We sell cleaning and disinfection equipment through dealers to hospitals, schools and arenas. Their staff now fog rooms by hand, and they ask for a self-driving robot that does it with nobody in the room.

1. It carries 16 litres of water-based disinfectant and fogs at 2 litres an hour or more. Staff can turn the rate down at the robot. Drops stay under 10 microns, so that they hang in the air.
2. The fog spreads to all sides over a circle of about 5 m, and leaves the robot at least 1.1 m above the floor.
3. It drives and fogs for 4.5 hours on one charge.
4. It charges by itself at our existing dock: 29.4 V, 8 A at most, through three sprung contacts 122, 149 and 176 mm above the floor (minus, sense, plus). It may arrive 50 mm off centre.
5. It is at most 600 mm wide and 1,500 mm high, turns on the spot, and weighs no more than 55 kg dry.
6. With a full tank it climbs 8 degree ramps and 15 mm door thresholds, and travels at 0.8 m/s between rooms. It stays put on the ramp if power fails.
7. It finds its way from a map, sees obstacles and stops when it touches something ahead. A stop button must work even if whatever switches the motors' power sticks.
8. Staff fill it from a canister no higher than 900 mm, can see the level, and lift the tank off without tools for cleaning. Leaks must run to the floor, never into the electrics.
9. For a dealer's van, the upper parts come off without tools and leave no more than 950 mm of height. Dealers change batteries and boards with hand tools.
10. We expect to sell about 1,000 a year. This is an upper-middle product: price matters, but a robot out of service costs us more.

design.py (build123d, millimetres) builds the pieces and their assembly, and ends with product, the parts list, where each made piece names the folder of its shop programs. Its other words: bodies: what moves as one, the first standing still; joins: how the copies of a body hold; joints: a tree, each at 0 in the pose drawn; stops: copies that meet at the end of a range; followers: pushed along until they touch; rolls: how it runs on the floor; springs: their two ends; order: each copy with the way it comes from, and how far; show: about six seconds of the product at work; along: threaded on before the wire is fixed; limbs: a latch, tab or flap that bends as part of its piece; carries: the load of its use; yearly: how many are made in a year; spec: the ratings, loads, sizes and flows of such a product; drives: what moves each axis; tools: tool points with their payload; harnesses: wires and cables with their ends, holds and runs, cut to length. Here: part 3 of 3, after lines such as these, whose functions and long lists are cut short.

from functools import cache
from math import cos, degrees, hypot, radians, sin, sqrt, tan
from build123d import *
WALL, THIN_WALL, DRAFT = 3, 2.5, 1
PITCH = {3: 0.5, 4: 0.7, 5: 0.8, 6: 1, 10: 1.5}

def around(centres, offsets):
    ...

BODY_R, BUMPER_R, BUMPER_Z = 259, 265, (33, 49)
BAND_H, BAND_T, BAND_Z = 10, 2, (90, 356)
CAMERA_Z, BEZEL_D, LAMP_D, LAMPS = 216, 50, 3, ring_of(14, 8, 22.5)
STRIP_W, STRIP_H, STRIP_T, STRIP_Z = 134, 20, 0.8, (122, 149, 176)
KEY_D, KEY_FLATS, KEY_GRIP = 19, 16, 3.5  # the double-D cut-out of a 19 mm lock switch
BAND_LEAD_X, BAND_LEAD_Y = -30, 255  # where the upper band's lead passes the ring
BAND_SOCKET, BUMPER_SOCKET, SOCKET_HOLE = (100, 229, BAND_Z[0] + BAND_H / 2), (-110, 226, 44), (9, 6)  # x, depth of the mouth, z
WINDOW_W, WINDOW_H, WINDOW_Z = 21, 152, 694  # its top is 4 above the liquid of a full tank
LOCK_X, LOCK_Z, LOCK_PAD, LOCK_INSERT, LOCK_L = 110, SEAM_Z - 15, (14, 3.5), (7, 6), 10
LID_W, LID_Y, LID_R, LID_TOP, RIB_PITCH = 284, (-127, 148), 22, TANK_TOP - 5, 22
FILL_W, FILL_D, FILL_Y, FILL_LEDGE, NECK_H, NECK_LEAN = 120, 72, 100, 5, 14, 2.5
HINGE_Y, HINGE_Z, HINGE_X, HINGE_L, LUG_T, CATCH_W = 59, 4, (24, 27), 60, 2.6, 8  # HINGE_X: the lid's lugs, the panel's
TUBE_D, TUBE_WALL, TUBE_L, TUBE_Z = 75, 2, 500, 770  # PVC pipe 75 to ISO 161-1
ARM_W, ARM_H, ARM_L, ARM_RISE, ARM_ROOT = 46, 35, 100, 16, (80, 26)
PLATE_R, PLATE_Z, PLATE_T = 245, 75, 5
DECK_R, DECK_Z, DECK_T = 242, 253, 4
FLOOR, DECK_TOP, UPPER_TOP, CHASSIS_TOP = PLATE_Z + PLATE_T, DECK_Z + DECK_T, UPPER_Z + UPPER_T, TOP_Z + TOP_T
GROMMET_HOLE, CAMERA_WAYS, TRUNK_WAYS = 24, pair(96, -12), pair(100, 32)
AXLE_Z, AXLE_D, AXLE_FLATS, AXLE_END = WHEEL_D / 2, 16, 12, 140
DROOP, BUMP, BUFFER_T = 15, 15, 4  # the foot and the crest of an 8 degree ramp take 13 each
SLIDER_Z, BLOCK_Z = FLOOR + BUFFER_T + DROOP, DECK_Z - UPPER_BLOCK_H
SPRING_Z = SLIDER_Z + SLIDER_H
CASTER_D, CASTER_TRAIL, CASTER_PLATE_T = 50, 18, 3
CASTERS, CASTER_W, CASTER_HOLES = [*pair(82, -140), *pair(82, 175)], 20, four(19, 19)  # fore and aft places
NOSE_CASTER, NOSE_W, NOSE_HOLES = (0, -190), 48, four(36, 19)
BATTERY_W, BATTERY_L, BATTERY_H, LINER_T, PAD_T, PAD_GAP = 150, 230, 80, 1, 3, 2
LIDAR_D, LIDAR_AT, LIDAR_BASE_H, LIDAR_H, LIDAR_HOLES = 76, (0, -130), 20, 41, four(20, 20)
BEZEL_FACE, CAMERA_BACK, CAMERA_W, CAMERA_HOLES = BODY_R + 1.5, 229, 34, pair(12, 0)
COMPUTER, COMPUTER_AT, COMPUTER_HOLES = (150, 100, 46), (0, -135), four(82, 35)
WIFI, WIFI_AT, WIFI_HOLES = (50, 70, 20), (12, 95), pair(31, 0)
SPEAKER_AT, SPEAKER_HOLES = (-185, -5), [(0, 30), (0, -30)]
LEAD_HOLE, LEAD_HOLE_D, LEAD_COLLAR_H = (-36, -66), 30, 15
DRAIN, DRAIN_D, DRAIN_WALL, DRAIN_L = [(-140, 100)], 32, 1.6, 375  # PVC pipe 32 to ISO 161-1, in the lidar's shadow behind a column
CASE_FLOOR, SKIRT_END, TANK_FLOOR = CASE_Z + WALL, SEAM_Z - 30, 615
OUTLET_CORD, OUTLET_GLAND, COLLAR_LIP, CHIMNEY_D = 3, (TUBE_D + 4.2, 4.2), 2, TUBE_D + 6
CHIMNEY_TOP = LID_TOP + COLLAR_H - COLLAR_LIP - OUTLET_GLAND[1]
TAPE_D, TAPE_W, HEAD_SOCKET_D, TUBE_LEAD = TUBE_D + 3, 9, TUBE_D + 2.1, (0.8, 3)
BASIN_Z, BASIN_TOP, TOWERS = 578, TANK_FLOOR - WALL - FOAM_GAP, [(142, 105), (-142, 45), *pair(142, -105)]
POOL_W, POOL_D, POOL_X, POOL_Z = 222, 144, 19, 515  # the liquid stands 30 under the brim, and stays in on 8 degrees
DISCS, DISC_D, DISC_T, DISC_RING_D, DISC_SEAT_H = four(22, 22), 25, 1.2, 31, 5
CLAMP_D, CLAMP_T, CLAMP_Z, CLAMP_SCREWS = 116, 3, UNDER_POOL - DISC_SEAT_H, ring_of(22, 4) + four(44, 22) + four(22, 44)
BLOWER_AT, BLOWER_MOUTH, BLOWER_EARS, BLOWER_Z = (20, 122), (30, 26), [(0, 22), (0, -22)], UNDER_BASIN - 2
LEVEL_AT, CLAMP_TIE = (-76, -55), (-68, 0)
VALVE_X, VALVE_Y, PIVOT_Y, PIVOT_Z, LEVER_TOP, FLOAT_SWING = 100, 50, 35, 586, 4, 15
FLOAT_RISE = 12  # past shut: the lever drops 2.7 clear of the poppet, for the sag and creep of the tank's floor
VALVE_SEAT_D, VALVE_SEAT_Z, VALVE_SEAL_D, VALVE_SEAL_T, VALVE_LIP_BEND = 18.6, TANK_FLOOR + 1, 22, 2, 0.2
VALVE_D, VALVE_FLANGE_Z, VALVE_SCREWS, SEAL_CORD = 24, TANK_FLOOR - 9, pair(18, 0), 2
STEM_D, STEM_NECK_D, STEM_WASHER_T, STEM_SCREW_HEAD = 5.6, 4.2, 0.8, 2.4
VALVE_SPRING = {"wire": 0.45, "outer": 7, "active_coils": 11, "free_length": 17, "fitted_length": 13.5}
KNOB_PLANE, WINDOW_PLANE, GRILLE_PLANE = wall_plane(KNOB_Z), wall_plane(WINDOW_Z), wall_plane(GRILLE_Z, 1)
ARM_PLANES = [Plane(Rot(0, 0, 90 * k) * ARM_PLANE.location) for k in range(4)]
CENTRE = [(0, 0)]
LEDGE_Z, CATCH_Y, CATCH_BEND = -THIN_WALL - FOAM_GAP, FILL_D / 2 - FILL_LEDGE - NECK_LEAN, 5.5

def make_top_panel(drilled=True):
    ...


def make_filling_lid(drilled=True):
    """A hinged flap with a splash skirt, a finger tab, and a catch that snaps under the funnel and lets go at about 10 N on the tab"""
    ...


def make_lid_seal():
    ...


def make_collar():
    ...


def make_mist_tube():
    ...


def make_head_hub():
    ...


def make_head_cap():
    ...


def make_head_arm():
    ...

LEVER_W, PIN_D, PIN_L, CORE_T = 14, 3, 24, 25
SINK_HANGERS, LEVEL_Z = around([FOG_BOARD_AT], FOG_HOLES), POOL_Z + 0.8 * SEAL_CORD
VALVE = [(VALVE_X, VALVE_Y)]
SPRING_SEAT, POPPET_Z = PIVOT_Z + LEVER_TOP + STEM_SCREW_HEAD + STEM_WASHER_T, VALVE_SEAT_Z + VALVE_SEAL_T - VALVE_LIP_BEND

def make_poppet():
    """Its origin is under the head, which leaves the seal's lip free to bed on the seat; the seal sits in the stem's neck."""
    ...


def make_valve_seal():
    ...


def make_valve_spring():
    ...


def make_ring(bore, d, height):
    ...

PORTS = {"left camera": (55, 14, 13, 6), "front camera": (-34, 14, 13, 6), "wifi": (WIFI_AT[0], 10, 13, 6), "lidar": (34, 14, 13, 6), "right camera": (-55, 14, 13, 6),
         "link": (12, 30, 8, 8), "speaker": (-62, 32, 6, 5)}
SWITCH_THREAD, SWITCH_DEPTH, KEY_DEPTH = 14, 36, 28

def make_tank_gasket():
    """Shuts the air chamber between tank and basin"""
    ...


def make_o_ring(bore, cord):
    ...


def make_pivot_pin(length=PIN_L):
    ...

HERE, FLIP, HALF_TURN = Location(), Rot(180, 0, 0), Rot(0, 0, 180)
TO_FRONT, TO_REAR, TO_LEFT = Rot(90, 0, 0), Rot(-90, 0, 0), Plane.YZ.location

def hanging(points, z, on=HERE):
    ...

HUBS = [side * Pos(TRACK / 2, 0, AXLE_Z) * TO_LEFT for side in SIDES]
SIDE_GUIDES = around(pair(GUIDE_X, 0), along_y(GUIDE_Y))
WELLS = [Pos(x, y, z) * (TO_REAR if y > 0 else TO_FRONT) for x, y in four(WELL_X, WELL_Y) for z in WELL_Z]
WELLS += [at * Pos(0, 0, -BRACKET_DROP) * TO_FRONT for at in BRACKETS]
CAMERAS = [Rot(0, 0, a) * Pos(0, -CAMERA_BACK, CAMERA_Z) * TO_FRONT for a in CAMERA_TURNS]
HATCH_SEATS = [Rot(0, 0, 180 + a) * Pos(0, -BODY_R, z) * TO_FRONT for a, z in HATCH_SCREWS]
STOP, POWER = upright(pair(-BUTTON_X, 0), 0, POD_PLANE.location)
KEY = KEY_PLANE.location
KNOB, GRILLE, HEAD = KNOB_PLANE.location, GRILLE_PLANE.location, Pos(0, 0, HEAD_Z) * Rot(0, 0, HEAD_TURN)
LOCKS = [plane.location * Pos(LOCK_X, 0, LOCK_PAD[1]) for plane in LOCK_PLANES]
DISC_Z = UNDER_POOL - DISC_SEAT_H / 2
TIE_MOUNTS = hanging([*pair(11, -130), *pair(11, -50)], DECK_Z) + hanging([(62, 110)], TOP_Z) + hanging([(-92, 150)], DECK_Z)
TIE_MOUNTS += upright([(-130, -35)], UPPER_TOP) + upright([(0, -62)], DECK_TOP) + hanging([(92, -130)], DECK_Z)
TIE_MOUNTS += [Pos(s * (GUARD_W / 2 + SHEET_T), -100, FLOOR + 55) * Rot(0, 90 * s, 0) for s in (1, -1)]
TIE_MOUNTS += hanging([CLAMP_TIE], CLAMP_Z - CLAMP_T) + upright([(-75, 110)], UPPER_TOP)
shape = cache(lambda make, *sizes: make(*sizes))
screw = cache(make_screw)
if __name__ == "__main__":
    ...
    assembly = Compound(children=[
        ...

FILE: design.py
        Pos(VALVE_X, VALVE_Y, VALVE_FLANGE_Z + SEAL_CORD / 2) * make_o_ring(VALVE_D, SEAL_CORD),  # Valve ring-1
        *[at * screw("TAPPING 2.9x9.5") for at in hanging(around(VALVE, VALVE_SCREWS), VALVE_FLANGE_Z - WALL)],  # Valve screw
        Pos(VALVE_X, VALVE_Y, POPPET_Z) * make_poppet(),  # Poppet-1
        Pos(VALVE_X, VALVE_Y, POPPET_Z - VALVE_SEAL_T) * make_valve_seal(),  # Valve seal-1
        Pos(VALVE_X, VALVE_Y, SPRING_SEAT) * make_valve_spring(),  # Valve spring-1
        Pos(VALVE_X, VALVE_Y, SPRING_SEAT - STEM_WASHER_T) * make_ring(3.2, 9, STEM_WASHER_T),  # Stem washer-1
        Pos(VALVE_X, VALVE_Y, SPRING_SEAT - STEM_WASHER_T) * FLIP * screw("TAPPING 2.9x9.5"),  # Stem screw-1
        Pos(0, 0, TANK_FLOOR - WALL) * make_tank_gasket(),  # Tank gasket-1
        Pos(0, 0, LID_TOP) * make_top_panel(),  # Top panel-1
        Pos(0, FILL_Y, LID_TOP) * make_filling_lid(),  # Filling lid-1
        Pos(0, FILL_Y, LID_TOP + LEDGE_Z) * make_lid_seal(),  # Lid seal-1
        Pos(-HINGE_L / 2, HINGE_Y, LID_TOP + HINGE_Z) * TO_LEFT * make_pivot_pin(HINGE_L),  # Lid pin-1
        Pos(0, 0, LID_TOP) * make_collar(),  # Collar-1
        Pos(0, 0, CHIMNEY_TOP + OUTLET_CORD / 2) * make_o_ring(TUBE_D, OUTLET_CORD),  # Outlet seal-1
        Pos(0, 0, TUBE_Z) * make_mist_tube(),  # Mist tube-1
        Pos(0, 0, TUBE_Z + TUBE_L - TUBE_LEAD[1] - 1 - TAPE_W) * make_ring(TUBE_D, TAPE_D, TAPE_W),  # Sealing tape-1
        HEAD * make_head_hub(),  # Head hub-1
        HEAD * make_head_cap(),  # Head cap-1
        *[HEAD * plane.location * Pos(0, ARM_H / 2) * shape(make_head_arm) for plane in ARM_PLANES],  # Head arm
    ])


# ---------------------------------------------------------------- The product
def copies(name, count, first=1):
    return [f"{name}-{k}" for k in range(first, first + count)]


def made(material, finish, *names):
    return {name: {"folder": name.lower().replace(" ", "_"), "material": material, "finish": finish} for name in names}


def standard(size, finish, *names, **more):
    return {name: {"bought": size, "finish": finish, **more} for name in names}


def unit(what, finish, material, grams, **more):
    return {"bought": what, "finish": finish, "material": material, "grams": grams, **more}


def threads(male, d, pitch, z0, z1, at=CENTRE):
    return [{"male": male, "d": d, "pitch": pitch, "from": [x, y, z0], "to": [x, y, z1]} for x, y in at]


WHITE, BLACK, DARK, STAINLESS = "white plastic", "black plastic", "#2b2d38 plastic", "stainless steel"
MOTOR = "brushless hub servo motor 24 V 150 W, 170 x 44 tyre, Hall sensors, 4096-count encoder and spring-applied brake of 6 N m"
CASTER, NOSE = "swivel castor 50 x 20, ball race, PU tread, 40 kg", "swivel castor 50 x 48, ball race, PU tread, 60 kg"
LIDAR, POT = "360 degree lidar with spindle motor, 5 V 2 W, USB", "potentiometer 10 k, 270 degrees, M7 bush, knurled split shaft"
E_STOP = "emergency stop switch 22 mm, latching, 1 NC, 30 V 5 A"
KEY_SWITCH, POWER_SWITCH = "key switch 19 mm, double-D, 30 V 3 A, the key comes out in both positions", "latching push switch 22 mm, 30 V 5 A"

PIECES = {
    **made("mild steel S235", "black paint", "Bottom plate", "Middle deck", "Upper deck", "Top plate"),
    **made("mild steel S235", "zinc steel", "Axle cap", "Shell pillar", "Cover bracket", "Camera bracket", "Battery guard", "Battery chock"),
    **made("steel DC01", "white paint", "Service cover"),
    **made("free-cutting steel 11SMnPb30", "zinc steel", "Post", "Hanger"),
    **made("hardened shaft steel", "steel", "Guide"),
    **made("spring steel", "blackened steel", "Wheel spring"),
    **made("stainless steel 304", STAINLESS, "Dowel"),
    **made("stainless steel 316", STAINLESS, "Valve spring"),
    **made("PET", WHITE, "Battery liner"),
    **made("aluminium 6061-T6", "aluminium", "Slider", "Upper block"),
    **made("aluminium 6063-T6", "black anodised aluminium", "Column", "Heat sink"),
    **made("aluminium 5052-H32", "aluminium", "Disc clamp"),
    **made("copper", "nickel", "Charging strip"),

    **made("ABS", WHITE, "Front shell", "Rear shell", "Upper ring", "Shoulder", "Sprayer housing", "Inlet grille", "Knob", "Tank shell", "Tank floor", "Valve body", "Collar",
           "Head hub", "Head cap", "Head arm"),
    **made("ABS", DARK, "Top panel", "Filling lid"),
    **made("ABS", BLACK, "Bezel"),
    **made("acrylic", DARK, "Knob panel", "Level window"),
    **made("PVC", WHITE, "Mist tube"),
    **made("PVC", BLACK, "Drain pipe"),
    **made("PP", "light grey plastic", "Basin", "Fog hood", "Float", "Poppet"),
    **made("FR4", "green plastic", "Main board", "Driver board", "Fog board"),
    **made("rubber FKM", "black rubber", "Sealing ring"),
    **made("silicone", "white rubber", "Valve seal", "Standpipe"),
    **made("foam", "dark grey foam", "Battery pad", "Air filter", "Blower gasket", "Float core", "Lid seal", "Sink baffle"),
    **standard("ISO7380 M6x16", "blackened steel", "Post screw", "Block screw"),
    **standard("ISO4762 M6x16", "zinc steel", "Guide screw"),
    **standard("ISO4762 M5x16", "zinc steel", "Cap screw"),
    **standard("ISO7380 M5x12", STAINLESS, "Column screw", "Hanger screw", "Dowel screw"),
    **standard("ISO7380 M5x8", "zinc steel", "Caster screw"),
    **standard("ISO7380 M4x8", "blackened steel", "Cover screw"),
    **standard("ISO7380 M4x10", "blackened steel", "Pillar screw"),
    **standard("ISO7380 M4x6", "blackened steel", "Bracket screw", "Camera bracket screw", "Guard screw"),
    **standard("ISO7380 M3x8", STAINLESS, "Lidar screw", "Fog board screw", "Transistor screw"),
    **standard("ISO4762 M3x30", STAINLESS, "Sink screw"),
    **standard("ISO7380 M3x6", STAINLESS, "Board screw", "Camera screw", "Service screw", "Grille screw"),
    **standard("ISO7380 M3x5", STAINLESS, "Unit screw"),
    **standard("TAPPING 3.5x13", STAINLESS, "Clamp screw", "Blower screw", "Ring screw"),
    **standard("TAPPING 3.5x22", STAINLESS, "Basin screw"),
    **standard("TAPPING 3.5x9.5", STAINLESS, "Hood screw"),
    **standard("TAPPING 2.9x9.5", STAINLESS, "Valve screw", "Stem screw"),
    **standard("CLINCH M4", "zinc steel", "Pillar nut", "Cover nut"),
    **standard("STANDOFF M3x8", "zinc steel", "Standoff"),
    **standard("INSERT M3x4", "brass", "Insert"),
    **standard("ISO7040 M10", "zinc steel", "Dowel nut"),
    **standard("ISO4035 M8", STAINLESS, "Level nut"),  # stainless fasteners in the sprayer are of grade A4
    **standard("ORING 8x2", "black rubber", "Level seal", material="rubber FKM"),
    **standard("ORING 24x2", "black rubber", "Valve ring", material="rubber FKM"),
    "Outlet seal": unit("ring of soft EPDM foam cord, 75 x 3", "dark grey foam", "foam", 0.6),
    "Sealing tape": unit("self-adhesive soft foam sealing tape 9 x 1.5", "white foam", "foam", 0.5),
    "Outer kerb": unit("self-adhesive EPDM strip 6 x 4, 1330 long", "black rubber", "rubber EPDM", 37),
    "Inner kerb": unit("self-adhesive EPDM strip 6 x 4, 910 long", "black rubber", "rubber EPDM", 25),
    "Tank gasket": unit("self-adhesive soft EPDM foam strip 6 x 3", "dark grey foam", "foam", 3),
    "Pivot pin": unit("hinge pin 3 x 24, knurled at one end", STAINLESS, "stainless steel 316", 1.3),
    "Lid pin": unit("hinge pin 3 x 60, knurled at one end", STAINLESS, "stainless steel 316", 3.3),
    "Tank insert": unit("heat-set threaded insert M5, 7 x 6", "brass", "brass", 1, threads=threads(False, 5, PITCH[5], 0, LOCK_INSERT[1])),
    "Tank screw": unit("knurled thumb screw M5 x 10", STAINLESS, "stainless steel 316", 21, threads=threads(True, 5, PITCH[5], 0, -LOCK_L)),
    "Guide washer": unit("thick washer 6.4 x 17 x 3 to DIN 7349", "zinc steel", "steel", 4.6),
    "Dowel washer": unit("extra large washer 5.5 x 18 x 2 to ISO 7094", STAINLESS, "stainless steel 316", 3.7),
    "Stem washer": unit("large washer 3.2 x 9 x 0.8 to ISO 7093", STAINLESS, "stainless steel 316", 0.4),
    "Hub stator": unit(MOTOR, "copper", "steel", 1800),
    "Hub rotor": unit(MOTOR, "aluminium", "aluminium", 1100),
    "Hub bearing": unit(MOTOR, "steel", "steel", 30),
    "Tyre": unit(MOTOR, "black rubber", "rubber", 400),
    "Bush": unit("sealed linear ball bushing LM12LUU, 12 x 21 x 57", "steel", "bearing steel 100Cr6", 80),
    "Stop sleeve": unit("nylon spacer 12.4 x 18 x 60", WHITE, "PA6", 9),
    "Buffer": unit("rubber buffer washer 12 x 18 x 4", "black rubber", "rubber NBR", 1),
    "Caster plate": unit(CASTER, "zinc steel", "steel", 70),
    "Caster fork": unit(CASTER, "zinc steel", "steel", 85),
    "Caster wheel": unit(CASTER, "dark grey plastic", "PA6", 40),
    "Nose caster plate": unit(NOSE, "zinc steel", "steel", 100),
    "Nose caster fork": unit(NOSE, "zinc steel", "steel", 110),
    "Nose caster wheel": unit(NOSE, "dark grey plastic", "PA6", 100),
    "Battery": unit("lithium-ion battery pack 7S 25.2 V 40 Ah with BMS protection, fuse and thermistor", "#2456a8 plastic", "ABS", 5600),
    "Lidar base": unit(LIDAR, BLACK, "ABS", 120, threads=threads(False, 3, PITCH[3], 0, 6, LIDAR_HOLES)),
    "Lidar head": unit(LIDAR, BLACK, "ABS", 70),
    "Camera": unit("USB camera 5 V 1 W with wide lens and ring light", BLACK, "aluminium", 40, threads=threads(False, 3, PITCH[3], 0, 6, CAMERA_HOLES)),
    "Computer": unit("fanless navigation computer 12 V 12 W with speaker output", "dark grey paint", "aluminium", 800),
    "Wifi unit": unit("USB Wi-Fi access point 5 V 2 W with two aerials", BLACK, "ABS", 70),
    "Speaker": unit("loudspeaker 50 mm 4 ohm 3 W", BLACK, "steel", 60),
    "Grommet": unit("grommet 24 x 20 for 4 mm sheet", "black rubber", "rubber", 3),
    "Upper grommet": unit("grommet 24 x 20 for 3 mm sheet", "black rubber", "rubber", 2),
    "Tie mount": unit("self-adhesive cable tie mount 19 x 19", WHITE, "PA6", 1),
    "Light band": unit("blue LED strip in silicone, self-adhesive, 12 V 4 W", "#2fb8ff plastic", "silicone", 45),
    "Half band": unit("blue LED strip in silicone with socket, self-adhesive, 12 V 2 W", "#2fb8ff plastic", "silicone", 23),
    "Bumper": unit("self-adhesive rubber switch edge with 8k2 end resistor, 24 V", "black rubber", "rubber EPDM", 90),
    "Key switch": unit(KEY_SWITCH, BLACK, "zinc", 32, threads=threads(True, KEY_D, 1, 0, -SWITCH_THREAD)),
    "Key": unit(KEY_SWITCH, BLACK, "zinc", 13),
    "Key nut": unit("panel nut M19 x 1", "nickel", "brass", 4, threads=threads(False, KEY_D, 1, 0, 3)),
    "Stop switch": unit(E_STOP, "yellow plastic", "PA6", 30, threads=threads(True, 22, 1, 0, -SWITCH_THREAD)),
    "Stop button": unit(E_STOP, "red plastic", "PA6", 8),
    "Power switch": unit(POWER_SWITCH, STAINLESS, "stainless steel 304", 30, threads=threads(True, 22, 1, 0, -SWITCH_THREAD)),
    "Power button": unit(POWER_SWITCH, STAINLESS, "stainless steel 304", 5),
    "Switch nut": unit("panel nut M22 x 1", "nickel", "brass", 6, threads=threads(False, 22, 1, 0, 4)),
    "Potentiometer": unit(POT, "zinc steel", "steel", 9, threads=threads(True, 7, 0.75, -WALL, 3)),
    "Potentiometer shaft": unit(POT, "aluminium", "aluminium", 2),
    "Potentiometer nut": unit("panel nut M7 x 0.75", "nickel", "brass", 1, threads=threads(False, 7, 0.75, 0, 2)),
    "Transistor": unit("NPN power transistor BU406 200 V 7 A, insulated TO-220", BLACK, "bakelite", 2),
    "Thermostat": unit("bimetal thermostat, opens at 75 C, 30 V 1 A, insulated TO-220", BLACK, "bakelite", 2),
    "Piezo disc": unit("glass-faced ultrasonic disc 25 mm, 1.7 MHz, 24 V 26 W, 650 ml/h", "nickel", "ceramic", 4.5),
    "Blower": unit("sealed centrifugal blower fan 75 x 30, 24 V 4 W", BLACK, "PBT-GF30", 95),
    "Level switch": unit("reed float switch M8, 24 V", WHITE, "PP", 10, threads=threads(True, 8, 1.25, -SEAL_CORD, -12)),
}

# Joints
X, Y, Z = [1, 0, 0], [0, 1, 0], [0, 0, 1]
ABOVE, BELOW, FRONT, REAR, LEFT, RIGHT = Z, [0, 0, -1], [0, -1, 0], Y, X, [-1, 0, 0]
CASTER_PARTS = [[f"Caster {part}-{k}" for part in ("plate", "fork", "wheel")] for k in range(1, 5)] + [[f"Nose caster {part}-1" for part in ("plate", "fork", "wheel")]]


def point(at, x=0, y=0, z=0):
    return list((at * Pos(x, y, z)).position)


def outward(at, sign=1):
    return list(at.z_axis.direction * sign)


def joint(name, kind, on, at, axis, **more):
    return {"name": name, "type": kind, "on": on, "moves": name, "at": at, "axis": axis, **more}


bodies = {"frame": ["Bottom plate-1"], "lidar": ["Lidar head-1"], "knob": ["Knob-1", "Potentiometer shaft-1"], "stop button": ["Stop button-1"],
          "power button": ["Power button-1"], "key": ["Key-1"], "filling lid": ["Filling lid-1"],
          "float": ["Float-1", "Float core-1"], "poppet": ["Poppet-1", "Valve seal-1", "Stem washer-1", "Stem screw-1"]}
joints, stops, springs, drives, wheels = [], [], [], [], []
for k, side in enumerate(("left", "right"), 1):
    slide, wheel, two = f"{side} suspension", f"{side} wheel", 2 * k - 1
    bodies[slide] = [f"Slider-{k}", f"Axle cap-{k}", f"Hub stator-{k}", *copies("Cap screw", 2, two), *copies("Bush", 2, two)]
    bodies[wheel] = [f"Hub rotor-{k}", f"Tyre-{k}", *copies("Hub bearing", 2, two)]
    joints += [joint(slide, "slide", "frame", [*SIDE_GUIDES[two - 1], SLIDER_Z], Z, range=[-DROOP, BUMP]), joint(wheel, "hinge", slide, point(HUBS[k - 1]), X)]
    stops += [{"joint": slide, "at": -DROOP, "between": [f"Bush-{two}", f"Buffer-{two}"]}, {"joint": slide, "at": BUMP, "between": [f"Slider-{k}", f"Buffer-{two + 4}"]}]
    springs += [{"copy": f"Wheel spring-{n}", "from": ["frame", [*SIDE_GUIDES[n - 1], BLOCK_Z]], "to": [slide, [*SIDE_GUIDES[n - 1], SPRING_Z]]} for n in (two, two + 1)]
    drives.append({"joint": wheel, "by": [f"Hub stator-{k}", f"Hub rotor-{k}"], "rated": 5, "peak": 12, "speed": 675, "brake": True})
    wheels.append([wheel, f"Tyre-{k}"])
for k, ((x, y), (_, fork, roller)) in enumerate(zip([*CASTERS, NOSE_CASTER], CASTER_PARTS), 1):
    swivel, wheel = f"caster swivel {k}", f"caster wheel {k}"
    bodies |= {swivel: [fork], wheel: [roller]}
    joints += [joint(swivel, "hinge", "frame", [x, y, PLATE_Z - 10], Z), joint(wheel, "hinge", swivel, [x, y + CASTER_TRAIL, CASTER_D / 2], X)]
    wheels.append([wheel, roller])
joints += [
    joint("lidar", "hinge", "frame", [*LIDAR_AT, DECK_TOP + LIDAR_BASE_H + 4], Z),
    joint("knob", "hinge", "frame", point(KNOB), outward(KNOB, -1), range=[-135, 135], holds_by=["Potentiometer-1", "Potentiometer shaft-1"]),
    joint("stop button", "slide", "frame", point(STOP), outward(STOP, -1), range=[0, 4], holds_by=["Stop switch-1", "Stop button-1"]),
    joint("power button", "slide", "frame", point(POWER), outward(POWER, -1), range=[0, 2], holds_by=["Power switch-1", "Power button-1"]),
    joint("key", "hinge", "frame", point(KEY), outward(KEY, -1), range=[0, 90], holds_by=["Key switch-1", "Key-1"]),
    joint("float", "hinge", "frame", [VALVE_X, PIVOT_Y, PIVOT_Z], X, range=[-FLOAT_RISE, FLOAT_SWING], holds_by="load"),
    joint("poppet", "slide", "frame", [VALVE_X, VALVE_Y, TANK_FLOOR], Z, range=[0, 5]),
    joint("filling lid", "hinge", "frame", [0, HINGE_Y, LID_TOP + HINGE_Z], X, range=[0, 102], holds_by=["lid catch", "Top panel-1"], after={"lid catch": CATCH_BEND}),
]
limbs = [{"name": "lid catch", "of": "Filling lid-1", "box": [[-CATCH_W, CATCH_Y - 2.5, -NECK_H - 5], [CATCH_W, CATCH_Y + 1, -THIN_WALL - 0.5]],
          "at": [0, FILL_Y + CATCH_Y - 1.1, LID_TOP - THIN_WALL - 0.5], "axis": RIGHT, "range": [0, CATCH_BEND]}]
springs.append({"copy": "Valve spring-1", "from": ["frame", [VALVE_X, VALVE_Y, SPRING_SEAT + VALVE_SPRING["fitted_length"]]], "to": ["poppet", [VALVE_X, VALVE_Y, SPRING_SEAT]]})
drives.append({"joint": "lidar", "by": ["Lidar base-1", "Lidar head-1"], "rated": 0.005, "peak": 0.02, "speed": 3600, "brake": False})


def joined(how, host, *guests):
    return [[guest, host, how] for guest in guests]


def pillar_nuts(k):
    return [f"Pillar nut-{k}", f"Pillar nut-{k + 4}", *copies("Cover nut", 2, 2 * k - 1)]


joins = [
    *[j for k in range(1, 5) for j in joined("press", f"Shell pillar-{k}", *pillar_nuts(k))],
    *[[f"Cover nut-{k + 8}", f"Cover bracket-{k}", "press"] for k in range(1, 9)],
    *[[f"Bush-{k}", f"Slider-{(k + 1) // 2}", "glue"] for k in range(1, 5)],  # retaining compound
    *[[f"Buffer-{k + n}", f"Guide-{k}", "press"] for k in range(1, 5) for n in (0, 4)],
    *[[f"Bezel-{k}", f"Camera-{k}", "glue"] for k in range(1, 4)],
    *joined("press", "Battery guard-1", *copies("Standoff", 12)),
    *joined("glue", "Bottom plate-1", "Battery liner-1"),
    *joined("glue", "Battery-1", "Battery pad-1"),
    *joined("glue", "Middle deck-1", *[f"Tie mount-{k}" for k in (1, 2, 3, 4, 6, 8, 9)]),
    *[[f"Tie mount-{k}", plate, "glue"] for k, plate in ((5, "Top plate-1"), (7, "Upper deck-1"), (10, "Battery guard-1"), (11, "Battery guard-1"),
                                                        (12, "Disc clamp-1"), (13, "Upper deck-1"))],
    *joined("glue", "Top plate-1", "Drain pipe-1", "Outer kerb-1", "Inner kerb-1"),
    *joined("glue", "Front shell-1", *copies("Charging strip", 3), "Bumper-1", "Half band-1"),
    *joined("glue", "Rear shell-1", "Half band-2"),
    *joined("glue", "Upper ring-1", "Light band-1"),
    *joined("press", "Rear shell-1", *copies("Insert", 4)),  # the knurled inserts are melted in
    *joined("press", "Sprayer housing-1", *copies("Insert", 2, 5), *copies("Tank insert", 2)),
    *joined("glue", "Sprayer housing-1", "Knob panel-1"),
    *joined("press", "Potentiometer shaft-1", "Knob-1"),
    *joined("press", "Inlet grille-1", "Air filter-1"),
    *joined("solder", "Fog board-1", *copies("Transistor", 4), "Thermostat-1"),
    *joined("glue", "Heat sink-1", "Sink baffle-1"),
    *joined("glue", "Blower-1", "Blower gasket-1"),
    *joined("glue", "Top panel-1", "Lid seal-1"),
    *joined("press", "Top panel-1", "Lid pin-1"),
    *joined("press", "Basin-1", "Pivot pin-1", "Standpipe-1"),
    *joined("press", "Float-1", "Float core-1"),
    *joined("rests", "Sprayer housing-1", "Tank shell-1"),
    *joined("glue", "Tank shell-1", "Tank floor-1", "Level window-1", "Top panel-1"),  # gap-filling methacrylate, all round
    *joined("glue", "Top panel-1", "Collar-1"),
    *joined("press", "Poppet-1", "Valve seal-1"),
    *joined("glue", "Tank floor-1", "Collar-1", "Tank gasket-1"),
    *joined("press", "Outlet seal-1", "Collar-1", "Mist tube-1"),
    *joined("glue", "Mist tube-1", "Sealing tape-1"),
    *joined("press", "Sealing tape-1", "Head hub-1"),  # tube and head can be turned and pulled off by hand
    *joined("glue", "Head hub-1", "Head cap-1", *copies("Head arm", 4)),
]


# Order of assembly. Every metric screw has a nylon locking patch
def put(what, way=None, travel=30, **more):
    step = {"put": [what] if isinstance(what, str) else list(what), **more}
    return step | {"from": way, "travel": travel} if way else step


def aside(name, steps, way, travel):
    return [{"group": name, "steps": steps}, put("@" + name, way, travel)]


def bracket_steps(k):
    return aside(f"bracket {k}", [put(f"Cover bracket-{k}"), put(f"Cover nut-{k + 8}", outward(WELLS[k + 7], -1))], BELOW, 30) + [put(f"Bracket screw-{k}", BELOW)]


def pillar_steps(k):
    low, high, *web = pillar_nuts(k)
    return aside(f"pillar {k}", [put(f"Shell pillar-{k}"), put(low, ABOVE, 10), put(high, BELOW, 10), put(web, outward(WELLS[2 * k - 1], -1), 10)], ABOVE, 200)


def wheel_steps(k):
    two = 2 * k - 1
    motor = [f"Hub stator-{k}", f"Hub rotor-{k}", f"Tyre-{k}", *copies("Hub bearing", 2, two)]
    return aside(f"wheel {k}", [put(f"Slider-{k}"), put(copies("Bush", 2, two), BELOW, 80), put(motor, BELOW, 140), put(f"Axle cap-{k}", BELOW, 90),
                                put(copies("Cap screw", 2, two), BELOW, 100)], ABOVE, 260)


def camera_steps(k):
    out, back = outward(CAMERAS[k - 1]), outward(CAMERAS[k - 1], -1)
    return aside(f"camera {k}", [put(f"Camera bracket-{k}"), put(f"Camera-{k}", out), put(copies("Camera screw", 2, 2 * k - 1), back), put(f"Bezel-{k}", out)], BELOW, 70)


def each(steps, numbers):
    return [step for k in numbers for step in steps(k)]


order = [
    put("Bottom plate-1"),
    *each(bracket_steps, range(1, 5)),
    *[put(parts, BELOW, 80) for parts in CASTER_PARTS], put(copies("Caster screw", 20), BELOW, 80),
    put(copies("Buffer", 4), ABOVE), *each(wheel_steps, (1, 2)),
    *each(lambda k: aside(f"guide {k}", [put(f"Guide-{k}"), put(f"Buffer-{k + 4}", ABOVE, 80)], ABOVE, 170), range(1, 5)),
    put(copies("Guide washer", 4), BELOW, 90), put(copies("Guide screw", 4), BELOW, 90),
    put(copies("Stop sleeve", 4), ABOVE, 70), put(copies("Wheel spring", 4), ABOVE, 120), put(copies("Upper block", 2), ABOVE), put(copies("Guide screw", 4, 5), ABOVE),
    put(copies("Post", 4), ABOVE, 180), put(copies("Post screw", 4), BELOW, 90),
    *each(pillar_steps, range(1, 5)), put(copies("Pillar screw", 4), BELOW, 90),
    put("Battery liner-1", ABOVE, 180), put(copies("Battery chock", 2), ABOVE, 180), put("Battery-1", ABOVE, 180), put("Battery pad-1", ABOVE, 100),
    *aside("guard", [put("Battery guard-1"), put(copies("Standoff", 12), BELOW, 100), put("Tie mount-10", LEFT), put("Tie mount-11", RIGHT)], ABOVE, 180),
    put(copies("Guard screw", 8), ABOVE, 180),
    put(["Main board-1", *copies("Driver board", 2)], ABOVE, 90), put(copies("Board screw", 12), ABOVE, 90),
    *aside("middle deck", [
        put("Middle deck-1"), put(copies("Grommet", 4), ABOVE), put([*copies("Tie mount", 4), "Tie mount-6", "Tie mount-9"], BELOW), put("Tie mount-8", ABOVE),
        put(copies("Column", 4), ABOVE), put(copies("Column screw", 8), BELOW),
        put(["Lidar base-1", "Lidar head-1"], ABOVE, 180), put(copies("Lidar screw", 4), BELOW),
        *each(camera_steps, (1, 2, 3)), put(copies("Camera bracket screw", 6), BELOW, 70)], ABOVE, 80),
    put(copies("Post screw", 4, 5) + copies("Block screw", 4) + copies("Pillar screw", 4, 5), ABOVE, 200),
    *aside("upper deck", [
        put("Upper deck-1"), put(copies("Upper grommet", 4), ABOVE), put(copies("Hanger", 4), ABOVE), put(copies("Hanger screw", 4), BELOW),
        put(["Computer-1", "Wifi unit-1", "Speaker-1", "Tie mount-7", "Tie mount-13"], ABOVE, 120), put(copies("Unit screw", 8), ABOVE, 120),
        put("Upper ring-1", BELOW, 70), put(copies("Ring screw", 6), ABOVE, 120), put(["Key switch-1", "Key-1"], outward(KEY), 40), put("Key nut-1", outward(KEY, -1), 40)], ABOVE, 140),
    *aside("top plate", [put("Top plate-1"), *each(bracket_steps, range(5, 9)), put("Tie mount-5", BELOW),
                         put(copies("Dowel", 4), ABOVE), put(copies("Dowel nut", 4), BELOW)], ABOVE, 40),
    put(copies("Column screw", 8, 9) + copies("Hanger screw", 4, 5), ABOVE), put("Drain pipe-1", ABOVE, DRAIN_L + 10), put(["Outer kerb-1", "Inner kerb-1"], ABOVE),
    *aside("front shell", [put("Front shell-1"), put(copies("Charging strip", 3), FRONT, 40), put(["Bumper-1", "Half band-1"], FRONT, 270)], FRONT, 270),
    put(copies("Cover screw", 8, 5), FRONT, 170),
    *aside("rear shell", [put("Rear shell-1"), *[put(f"Insert-{k}", outward(at)) for k, at in enumerate(HATCH_SEATS, 1)], put("Half band-2", REAR, 270)], REAR, 270),
    put(copies("Cover screw", 4), REAR, 170),
    put("Light band-1", in_place="wound"),
    *aside("shoulder", [put("Shoulder-1"), put(["Stop switch-1", "Stop button-1"], outward(STOP), 60), put(["Power switch-1", "Power button-1"], outward(STOP), 60),
                        put(copies("Switch nut", 2), outward(STOP, -1), 40)], ABOVE, 90),
    put(copies("Cover screw", 4, 13)[::3], LEFT, 80), put(copies("Cover screw", 2, 14), RIGHT, 80),
    put("Service cover-1", REAR, 50), *[put(f"Service screw-{k}", outward(at)) for k, at in enumerate(HATCH_SEATS, 1)],
    *aside("sprayer", [
        put("Sprayer housing-1"), put(copies("Insert", 2, 5), outward(GRILLE)),
        *[put(f"Tank insert-{k}", outward(at)) for k, at in enumerate(LOCKS, 1)],
        put(["Potentiometer-1", "Potentiometer shaft-1"], outward(KNOB, -1), 40),
        *[put(name, outward(KNOB)) for name in ("Potentiometer nut-1", "Knob panel-1", "Knob-1")],
        *aside("grille", [put("Inlet grille-1"), put("Air filter-1", outward(GRILLE, -1))], outward(GRILLE), 30), put(copies("Grille screw", 2), outward(GRILLE))], ABOVE, 70),
    put(copies("Dowel washer", 4), ABOVE, 160), put(copies("Dowel screw", 4), ABOVE, 170),
    *aside("basin", [
        put("Basin-1"),
        *each(lambda k: aside(f"disc {k}", [put(f"Sealing ring-{k}"), put(f"Piezo disc-{k}", ABOVE, 10)], BELOW, 20), range(1, 5)),
        put("Disc clamp-1", BELOW), put(copies("Clamp screw", len(CLAMP_SCREWS)), BELOW), put("Tie mount-12", BELOW),
        put("Level seal-1", ABOVE, 60), put("Level switch-1", ABOVE, 70), put("Level nut-1", BELOW),
        *aside("blower", [put("Blower-1"), put("Blower gasket-1", ABOVE)], BELOW, 60), put(copies("Blower screw", 2), BELOW, 110),
        *aside("fog board", [put("Fog board-1"), put("Heat sink-1", ABOVE), put(copies("Fog board screw", 4), BELOW), put([*copies("Transistor", 4), "Thermostat-1"], ABOVE, 110),
                             put(copies("Transistor screw", 5), FRONT, 90), put("Sink baffle-1", REAR)], BELOW, 130),
        put(copies("Sink screw", 4), ABOVE, 60),
        *aside("float", [put("Float-1"), put("Float core-1", BELOW, 40)], ABOVE, 40), put("Pivot pin-1", path=[[PIN_L + 6, 0, 0], [0, 0, 50]]),
        put("Fog hood-1", ABOVE, 60), put(copies("Hood screw", 2), ABOVE, 60), put("Standpipe-1", ABOVE, 110)], ABOVE, 160),
    put(copies("Basin screw", 4), ABOVE, 60),
    *aside("tank", [
        put("Tank shell-1"), put("Level window-1", outward(WINDOW_PLANE.location, -1), 20),
        put("Tank floor-1", BELOW, 250), put("Tank gasket-1", BELOW, 60),
        *aside("valve", [put("Valve body-1"), put("Valve ring-1", ABOVE), *aside("poppet", [put("Poppet-1"), put("Valve seal-1", BELOW)], ABOVE, 40),
                         put("Valve spring-1", BELOW), put("Stem washer-1", BELOW), put("Stem screw-1", BELOW)], BELOW, 70), put(copies("Valve screw", 2), BELOW, 60),
        *aside("top panel", [put("Top panel-1"), put("Lid seal-1", ABOVE), put("Filling lid-1", ABOVE), put("Lid pin-1", LEFT, 70)], ABOVE, 50),
        put("Outlet seal-1", ABOVE), put("Collar-1", ABOVE)], ABOVE, 70),
    *[put(f"Tank screw-{k}", outward(at)) for k, at in enumerate(LOCKS, 1)],
    put("Mist tube-1", ABOVE, 70), put("Sealing tape-1", in_place="wound"),
    *aside("head", [put("Head hub-1"), *[put(f"Head arm-{k}", outward(HEAD * plane.location)) for k, plane in enumerate(ARM_PLANES, 1)], put("Head cap-1", ABOVE, 40)], ABOVE, 30),
]


# ---------------------------------------------------------------- Wiring
# VBAT     pack, 25.2 V, 20 A fuse               -> stop relay (30 A); charge relay from the strips (29.4 V, 8 A, 10 A fuse), its coil fed by the dock's middle strip
# VDRV     stop relay, 16.3 A at rated loads     -> a 10 A fuse and a driver for each wheel, 6 A (XT30, CAN) -> hub motors (MR30 phase lead, 17 A peak; sensor lead)
#          precharged through 47 ohm, and read back by the controller before the relay closes and after it opens
# VFOG     from VDRV, 7.5 A fuse, 4.3 A          -> inline plug -> fog board -> four discs (2 A fuse each), blower, level switch, knob, thermostat
# VON      key and power switch, 3 A fuse, 2.2 A -> stop button; 12 V converter
# STOP_OK  stop button, 0.9 A                    -> coil of the stop relay; the drivers' gate supplies and both brake coils (0.33 A to lift, 2 W to hold),
#          so that the button takes the torque off and sets the brakes even if the relay has welded
# +12V     converter, 3 A                        -> computer (USB: lidar, cameras, Wi-Fi; speaker), the light bands
# +3V3     converter, 0.5 A                      -> controller, inertial sensor, bumper input (pressed 0 V, clear 1.5 V, broken lead 3.3 V)
def plug(board, ref, **more):
    return {"board": board, "ref": ref, **more}


def end(copy, by, at, out, **more):
    return {"on": copy, "by": by, "at": list(at), "out": list(out), **more}


def tie(k, bundle):
    return {"tie": f"Tie mount-{k}", "at": point(TIE_MOUNTS[k - 1], z=5 + bundle / 2), "along": Y}


def taped(x):
    return {"tape": {"by": "tape", "on": "Disc clamp-1", "at": [x, 0, CLAMP_Z - CLAMP_T - 1.2], "along": Y}}


def lead(name, after, a, b, way, size, nets, amps, holds=None, cover=None):
    """Wires from pin to like pin; nets: "net:colour ..."."""
    run = ["a", *way, "b"]
    wires = [[net, f"a.{k}", f"b.{k}", f"{size} {colour}", amps] for k, (net, colour) in enumerate((n.split(":") for n in nets.split()), 1)]
    return {"name": name, "after": after, "ends": {"a": a, "b": b}, "holds": holds or {}, "runs": [{"via": run, "cover": cover} if cover else run], "wires": wires}


def port(name, by="USB-A"):
    x, z = PORTS[name][:2]
    return end("Computer-1", by, (x, COMPUTER_AT[1] + COMPUTER[1] / 2, UPPER_TOP + z), REAR, row=X)


def usb(name, a, way, holds=None):
    return {"name": name.capitalize(), "after": "@upper deck", "ends": {"a": a, "b": port(name)}, "holds": holds or {}, "runs": [["a", *way, "b"]],
            "cables": [{"kind": "USB cable", "d": 3.4, "from": "a", "to": "b", "amps": 0.4}]}


def strip_plug(copy, socket, side):
    x, mouth, z = socket
    return end(copy, "JST PH 2", point(side, x, -mouth, z), point(side, y=1), row=X)


def riser(way, dx=0, dy=0):
    return [[way[0] + dx, way[1] + dy, z] for z in (DECK_Z - 4, 288, UPPER_TOP + 4)]


def fog_leads(name, after, power, signal, out, holds, runs, mates):
    """One side of the two inline plug pairs that hang under the hand hole."""
    x, y, z = INLINE_AT
    ends = {"power": power, "signal": signal}
    for kind, by, dx in (("power plug", "Mini-Fit 2x1", -9), ("signal plug", "Micro-Fit 1x3", 9)):
        ends[kind] = {"by": by, "at": [x + dx, y, z], "out": out, "row": Z, "after": "@basin", "mates": f"{mates}.{kind}"}
    wires = [[net, f"{kind}.{pin}", f"{kind} plug.{pin}", wire, amps] for net, kind, pin, wire, amps in (
        ("VFOG", "power", 1, "AWG18 red", 4.3), ("GND", "power", 2, "AWG18 black", 4.3),
        ("GND", "signal", 1, "AWG24 black", 0.01), ("FOG_ON", "signal", 2, "AWG24 green", 0.01), ("LOW_LEVEL", "signal", 3, "AWG24 white", 0.01))]
    return {"name": name, "after": after, "ends": ends, "holds": holds | {"fork": {"at": [x, y + 50 * out[1], z], "along": Y}}, "runs": runs, "wires": wires}


INLINE_AT = (-36, 20, 405)
MAIN, FOGGER = "Main board-1", "Fog board-1"
TAB_X, TAB_Y = STRIP_W / 2 + 1.1, -237
harnesses = [
    lead("Battery", MAIN, end("Battery-1", "lead", (45, BATTERY_L / 2, FLOOR + 56), REAR, row=X, pitch=7), plug(MAIN, "J1"),
         [180, [45, 160, 170], [45, 142, 222]], "AWG12 silicone", "GND:black PACK:red", 18.5),
    # The shells' leads let them stand 220 off while they are plugged in
    {"name": "Charging", "after": "@middle deck",
     "ends": {"board": plug(MAIN, "J5"),
              **{f"strip{k}": end(f"Charging strip-{k}", "spade 6.3", (TAB_X, TAB_Y, z), REAR) for k, z in enumerate(STRIP_Z, 1)}},
     "holds": {"front": tie(1, 5.6), "middle": tie(3, 5.6)},
     "runs": [["board", 115, "middle", 85, "front"], ["front", 350, [-5, -175, 200], [-25, -180, 125], [20, -165, 100], "strip1"],
              ["front", 335, [20, -165, 190], [15, -185, 120], [55, -160, 115], "strip2"], ["front", 320, [60, -165, 215], [115, -175, 150], [85, -160, 130], "strip3"]],
     "wires": [["GND", "board.3", "strip1.1", "AWG16 black", 8], ["DOCK_SENSE", "board.2", "strip2.1", "AWG20 yellow", 0.02], ["DOCK", "board.1", "strip3.1", "AWG16 red", 8]]},
    lead("Bumper", "@middle deck", plug(MAIN, "J11"), strip_plug("Bumper-1", BUMPER_SOCKET, HERE) | {"keyed": "black housing"},
         [110, "middle", 85, "front", 370, [-45, -170, 190], [-55, -185, 115], [-85, -190, 185], [-108, -215, 175], "tape", 85, [BUMPER_SOCKET[0], -210, 60]],
         "AWG26", "BUMPER:white GND:black", 0.01,  # the tape keeps it off the edges of the bottom plate's slot
         {"front": tie(2, 2), "middle": tie(4, 2), "tape": {"by": "tape", "on": "Front shell-1", "at": [BUMPER_SOCKET[0], -229.5, 115], "along": Z}}),
    lead("Front band", "@middle deck", plug(MAIN, "J13"), strip_plug("Half band-1", BAND_SOCKET, HERE),
         [190, [22, -10, 228], [70, -75, 240], "tie", 370, [130, -185, 215], [175, -140, 180], [165, -125, 110], [120, -125, 100], [100, -180, 97]], "AWG24", "+12V:red BAND:blue", 0.17, {"tie": tie(9, 2.6)}),
    lead("Rear band", "@middle deck", plug(MAIN, "J12"), strip_plug("Half band-2", BAND_SOCKET, HALF_TURN),
         [115, "tie", 350, [-60, 200, 215], [-20, 195, 160], [-45, 170, 105], [-95, 175, 100]], "AWG24", "+12V:red BAND:blue", 0.17, {"tie": tie(6, 2.6)}),
    {"name": "Rear controls", "after": "@top plate",
     "ends": {"board": plug(MAIN, "J6"), "key": end("Key switch-1", "solder", point(KEY, z=-KEY_DEPTH), FRONT, row=X, pitch=6),
              "power": end("Power switch-1", "screw", point(POWER, z=-SWITCH_DEPTH), FRONT, row=X, pitch=7),
              "stop": end("Stop switch-1", "screw", point(STOP, z=-SWITCH_DEPTH), FRONT, row=X, pitch=7),
              "band": end("Light band-1", "lead", (BAND_LEAD_X, BAND_LEAD_Y, BAND_Z[1] + BAND_H / 2), FRONT, row=X, pitch=1.8)},
     "holds": {"tie": tie(5, 5.5)},
     "runs": [{"via": ["board", 315, *riser(TRUNK_WAYS[0], 0, 4), [85, 48, 395], "tie"], "cover": "braid"},
              ["tie", 180, [45, 165, 365], "key"], ["tie", 155, [5, 165, 395], "power"], ["tie", 130, [60, 175, 395], "stop"], ["tie", 205, [0, 180, 372], "band"]],
     "wires": [[net, f"board.{k}", to, f"AWG22 {colour}", amps] for k, (net, to, colour, amps) in enumerate([
         ("VKEY", "key.1", "red", 2.2), ("KEYED", "key.2", "orange", 2.2), ("KEYED", "power.1", "orange", 2.2), ("VON", "power.2", "brown", 2.2),
         ("VON", "stop.1", "brown", 0.9), ("STOP_OK", "stop.2", "yellow", 0.9), ("+12V", "band.1", "red", 0.35), ("BAND", "band.2", "blue", 0.35)], 1)]},
    lead("Computer link", "@upper deck", plug(MAIN, "J9"), port("link", "Micro-Fit 2x2"), [350, *riser(TRUNK_WAYS[0], 0, -4), [70, 15, 375], [20, -30, 358]],
         "AWG22", "+12V:red GND:black TXD:green RXD:white", 1.4, cover="braid"),
    # The chassis's two leads are drawn up through the housing's floor to its rim, mated with the basin's, and fed back down
    fog_leads("Fog, chassis", "@upper deck", plug(MAIN, "J4"), plug(MAIN, "J10"), REAR, {"tie": tie(13, 4.5), "root": {"at": [-100, 32, 235], "along": Z}},
              [["power", 75, "root"], ["signal", 85, "root"], ["root", 190, *riser(TRUNK_WAYS[1])[1:], [-88, 45, 352], [-76, 75, 338], "tie"],
               {"via": ["tie", 360, [-100, 170, 340], [-90, 210, 365], [-50, 190, 392], [-35, 150, 400], "fork"], "cover": "braid"},
               ["fork", 45, "power plug"], ["fork", 45, "signal plug"]], "Fog, sprayer"),
    usb("front camera", end("Camera-1", "micro USB", point(CAMERAS[0]), REAR, row=Z), [435, [-25, -160, 226], [-75, -85, 234], [-88, -42, 228], *riser(CAMERA_WAYS[1], 3, -3), [-62, -15, 362]]),
    usb("left camera", end("Camera-2", "micro USB", point(CAMERAS[1]), RIGHT, row=Z), [335, [130, -5, CAMERA_Z], *riser(CAMERA_WAYS[0], 3, 3), [85, -25, 372]]),
    usb("right camera", end("Camera-3", "micro USB", point(CAMERAS[2]), LEFT, row=Z), [335, [-130, -5, CAMERA_Z], *riser(CAMERA_WAYS[1], -3, 3), [-85, -25, 372]]),
    usb("lidar", end("Lidar base-1", "lead", (0, LIDAR_AT[1] + LIDAR_D / 2, DECK_TOP + 8), REAR),
        [30, "tie", 285, [40, -20, DECK_TOP + 8], *riser(CAMERA_WAYS[0], -3, -3)[1:], [62, -15, 362]], {"tie": tie(8, 3.4)}),
    usb("wifi", end("Wifi unit-1", "lead", (WIFI_AT[0], WIFI_AT[1] - WIFI[1] / 2, UPPER_TOP + 10), FRONT), [125]),
    lead("Speaker", "@upper deck", end("Speaker-1", "solder", (SPEAKER_AT[0] + 16, SPEAKER_AT[1], UPPER_TOP + 17), LEFT, row=Z, pitch=4), port("speaker", "JST PH 2"),
         [60, "tie", 105, [-95, -62, 360]], "AWG26", "SPK+:red SPK-:black", 0.8, {"tie": tie(7, 2)}),
    fog_leads("Fog, sprayer", "@fog board", plug(FOGGER, "J1"), plug(FOGGER, "J2"), FRONT, {"tie": tie(12, 4.5)},
              [["power", 95, [-72, 45, 500], "tie"], ["signal", 70, "tie"], ["tie", 160, [-55, -40, 488], [*LEAD_HOLE, 460], [*LEAD_HOLE, 428], "fork"],
               ["fork", 45, "power plug"], ["fork", 45, "signal plug"]], "Fog, chassis"),
    # The fog board hangs under the basin and is wired on the bench; only the knob's long lead joins it to the housing
    lead("Level switch", "@fog board", plug(FOGGER, "J3"), end("Level switch-1", "lead", (*LEVEL_AT, LEVEL_Z - 12), BELOW, row=Y, pitch=1.5),
         [150, [-82, 90, 495], [-62, 45, 503], "tape", 85, [-62, -45, 486]], "AWG26", "LEVEL:yellow GND:black", 0.01, taped(-53)),
    lead("Knob", "@fog board", plug(FOGGER, "J4"), end("Potentiometer-1", "solder", point(KNOB, z=-WALL - 10), REAR, row=X, pitch=5),
         [100, [64, 55, 497], "tape", 310, [75, -40, 490], [125, -60, 468], [90, -110, 465], [25, -100, 495]], "AWG26", "+3V3:red KNOB:white GND:black", 0.01, taped(53)),
    lead("Blower", "@fog board", plug(FOGGER, "J5"), end("Blower-1", "lead", (BLOWER_AT[0] + BLOWER_MOUTH[0] / 2 + 2, BLOWER_AT[1], BLOWER_Z - 48), LEFT, row=Y, pitch=1.5),
         [145, [95, 110, 505]], "AWG26", "VFAN:red FAN:black", 0.2),
]
for k, disc in enumerate((2, 3, 4, 1), 1):
    x, y = DISCS[disc - 1]
    harnesses.append(lead(f"Disc {disc}", "@fog board", plug(FOGGER, f"J{5 + k}", keyed="numbered sleeve"),
                          end(f"Piezo disc-{disc}", "lead", (x, y, DISC_Z - DISC_T / 2), BELOW, row=X, pitch=5),
                          [120, [2 * x, 25, 484], [2 * x, 5, 466], [1.2 * x, 12, 472]] if y > 0 else [135, [0.4 * x, 22, 484], [0.6 * x, -10, 468]],
                          "AWG22 silicone", f"DISC{k}:yellow VOSC{k}:red", 1.1))
for k, (side, s) in enumerate((("Left", 1), ("Right", -1)), 1):
    driver, stator = f"Driver board-{k}", f"Hub stator-{k}"
    harnesses += [
        lead(f"{side} drive supply", MAIN, plug(MAIN, f"J{1 + k}"), plug(driver, "J1"), [50], "AWG16 silicone", f"GND:black V{side.upper()}>VDRV:red", 6),
        lead(f"{side} drive CAN", MAIN, plug(MAIN, f"J{6 + k}"), plug(driver, "J2"), [50], "AWG24", "GND:black CANH:yellow CANL:green STOP_OK:orange", 0.45, cover="twisted"),
        lead(f"{side} motor", MAIN, plug(driver, "J3", out=FRONT), end(stator, "lead", (s * AXLE_END, -3, AXLE_Z), (-s, 0, 0), row=Z, pitch=3),
             [135, [s * 62, -166, 157], "tie", 160, [s * 90, -40, 122], [s * 104, -8, 98]], "AWG16 silicone", "U:yellow V:green W:blue", 7, {"tie": tie(9 + k, 6.6)}, "sleeve"),
        lead(f"{side} motor sensors", MAIN, plug(driver, "J4"), end(stator, "lead", (s * AXLE_END, 3, AXLE_Z), (-s, 0, 0), row=Z, pitch=1),
             [250, [s * 66, -30, 215], [s * 100, 12, 172], [s * 100, 12, 104]], "AWG28 silicone",
             "+5V:red GND:black HALL_U:yellow HALL_V:green HALL_W:blue ENC_A:white ENC_B:grey", 0.03, cover="braid"),
        lead(f"{side} brake", MAIN, plug(driver, "J5", keyed="red housing"), end(stator, "lead", (s * AXLE_END, 6, AXLE_Z), (-s, 0, 0), row=Z, pitch=1.6),
             [250 + 15 * s, [s * 70, -12, 205], [s * 98, 40, 165], [s * 106, 28, 106]], "AWG24 silicone", "STOP_OK:orange BRAKE:violet", 0.35, cover="braid"),
    ]

LIQUID_KG = 16

product = {
    "name": "Disinfection fogging robot",
    "yearly": 1000,
    "pieces": PIECES, "bodies": bodies, "joins": joins, "joints": joints, "stops": stops, "limbs": limbs, "springs": springs, "drives": drives, "order": order, "harnesses": harnesses,
    "followers": [{"joint": "poppet", "between": ["Stem screw-1", "Float-1"], "toward": -1}],
    "rolls": {"along": FRONT, "wheels": wheels},  # it also turns on the spot, its two wheels running against each other
    "tools": [{"on": "Tank floor-1", "at": [0, 0, WINDOW_Z], "payload_kg": LIQUID_KG}],
    "carries": [{"on": ["Tank floor-1"], "newtons": 10 * LIQUID_KG}],
    "show": [
        {"move": {"float": 12, "knob": -120}, "seconds": 0.5},
        {"move": {"float": 0, "knob": 120}, "seconds": 0.7},
        {"light": True, "seconds": 0.3},
        {"move": {"roll": 600, "lidar": 1440}, "seconds": 2, "steady": True},
        {"move": {"left suspension": BUMP, "right suspension": BUMP, "lidar": 1620}, "seconds": 0.3},
        {"move": {f"caster swivel {k}": 180 for k in range(1, 6)} | {"left suspension": 0, "right suspension": 0, "lidar": 1980}, "seconds": 0.5},
        {"move": {"roll": 0, "lidar": 3420}, "seconds": 2, "steady": True},
    ],
    "spec": {"size": [2 * BUMPER_R, None, 1340], "grams": 49450, "volts": 25.2, "watts": 155, "run_hours": 4.5,
             "flows": [{"of": "water", "bar": 0.02, "in": [VALVE_X, VALVE_Y, TANK_FLOOR + 20], "out": [VALVE_X - 20, VALVE_Y, POOL_Z + 20], "open": {"float": FLOAT_SWING}, "shut": {"float": 0}},
                       {"of": "air", "bar": 0.001, "in": [*BLOWER_AT, BASIN_Z + 2], "out": point(HEAD * ARM_PLANES[0].location, y=ARM_H / 2, z=ARM_L - 20)}]},
}
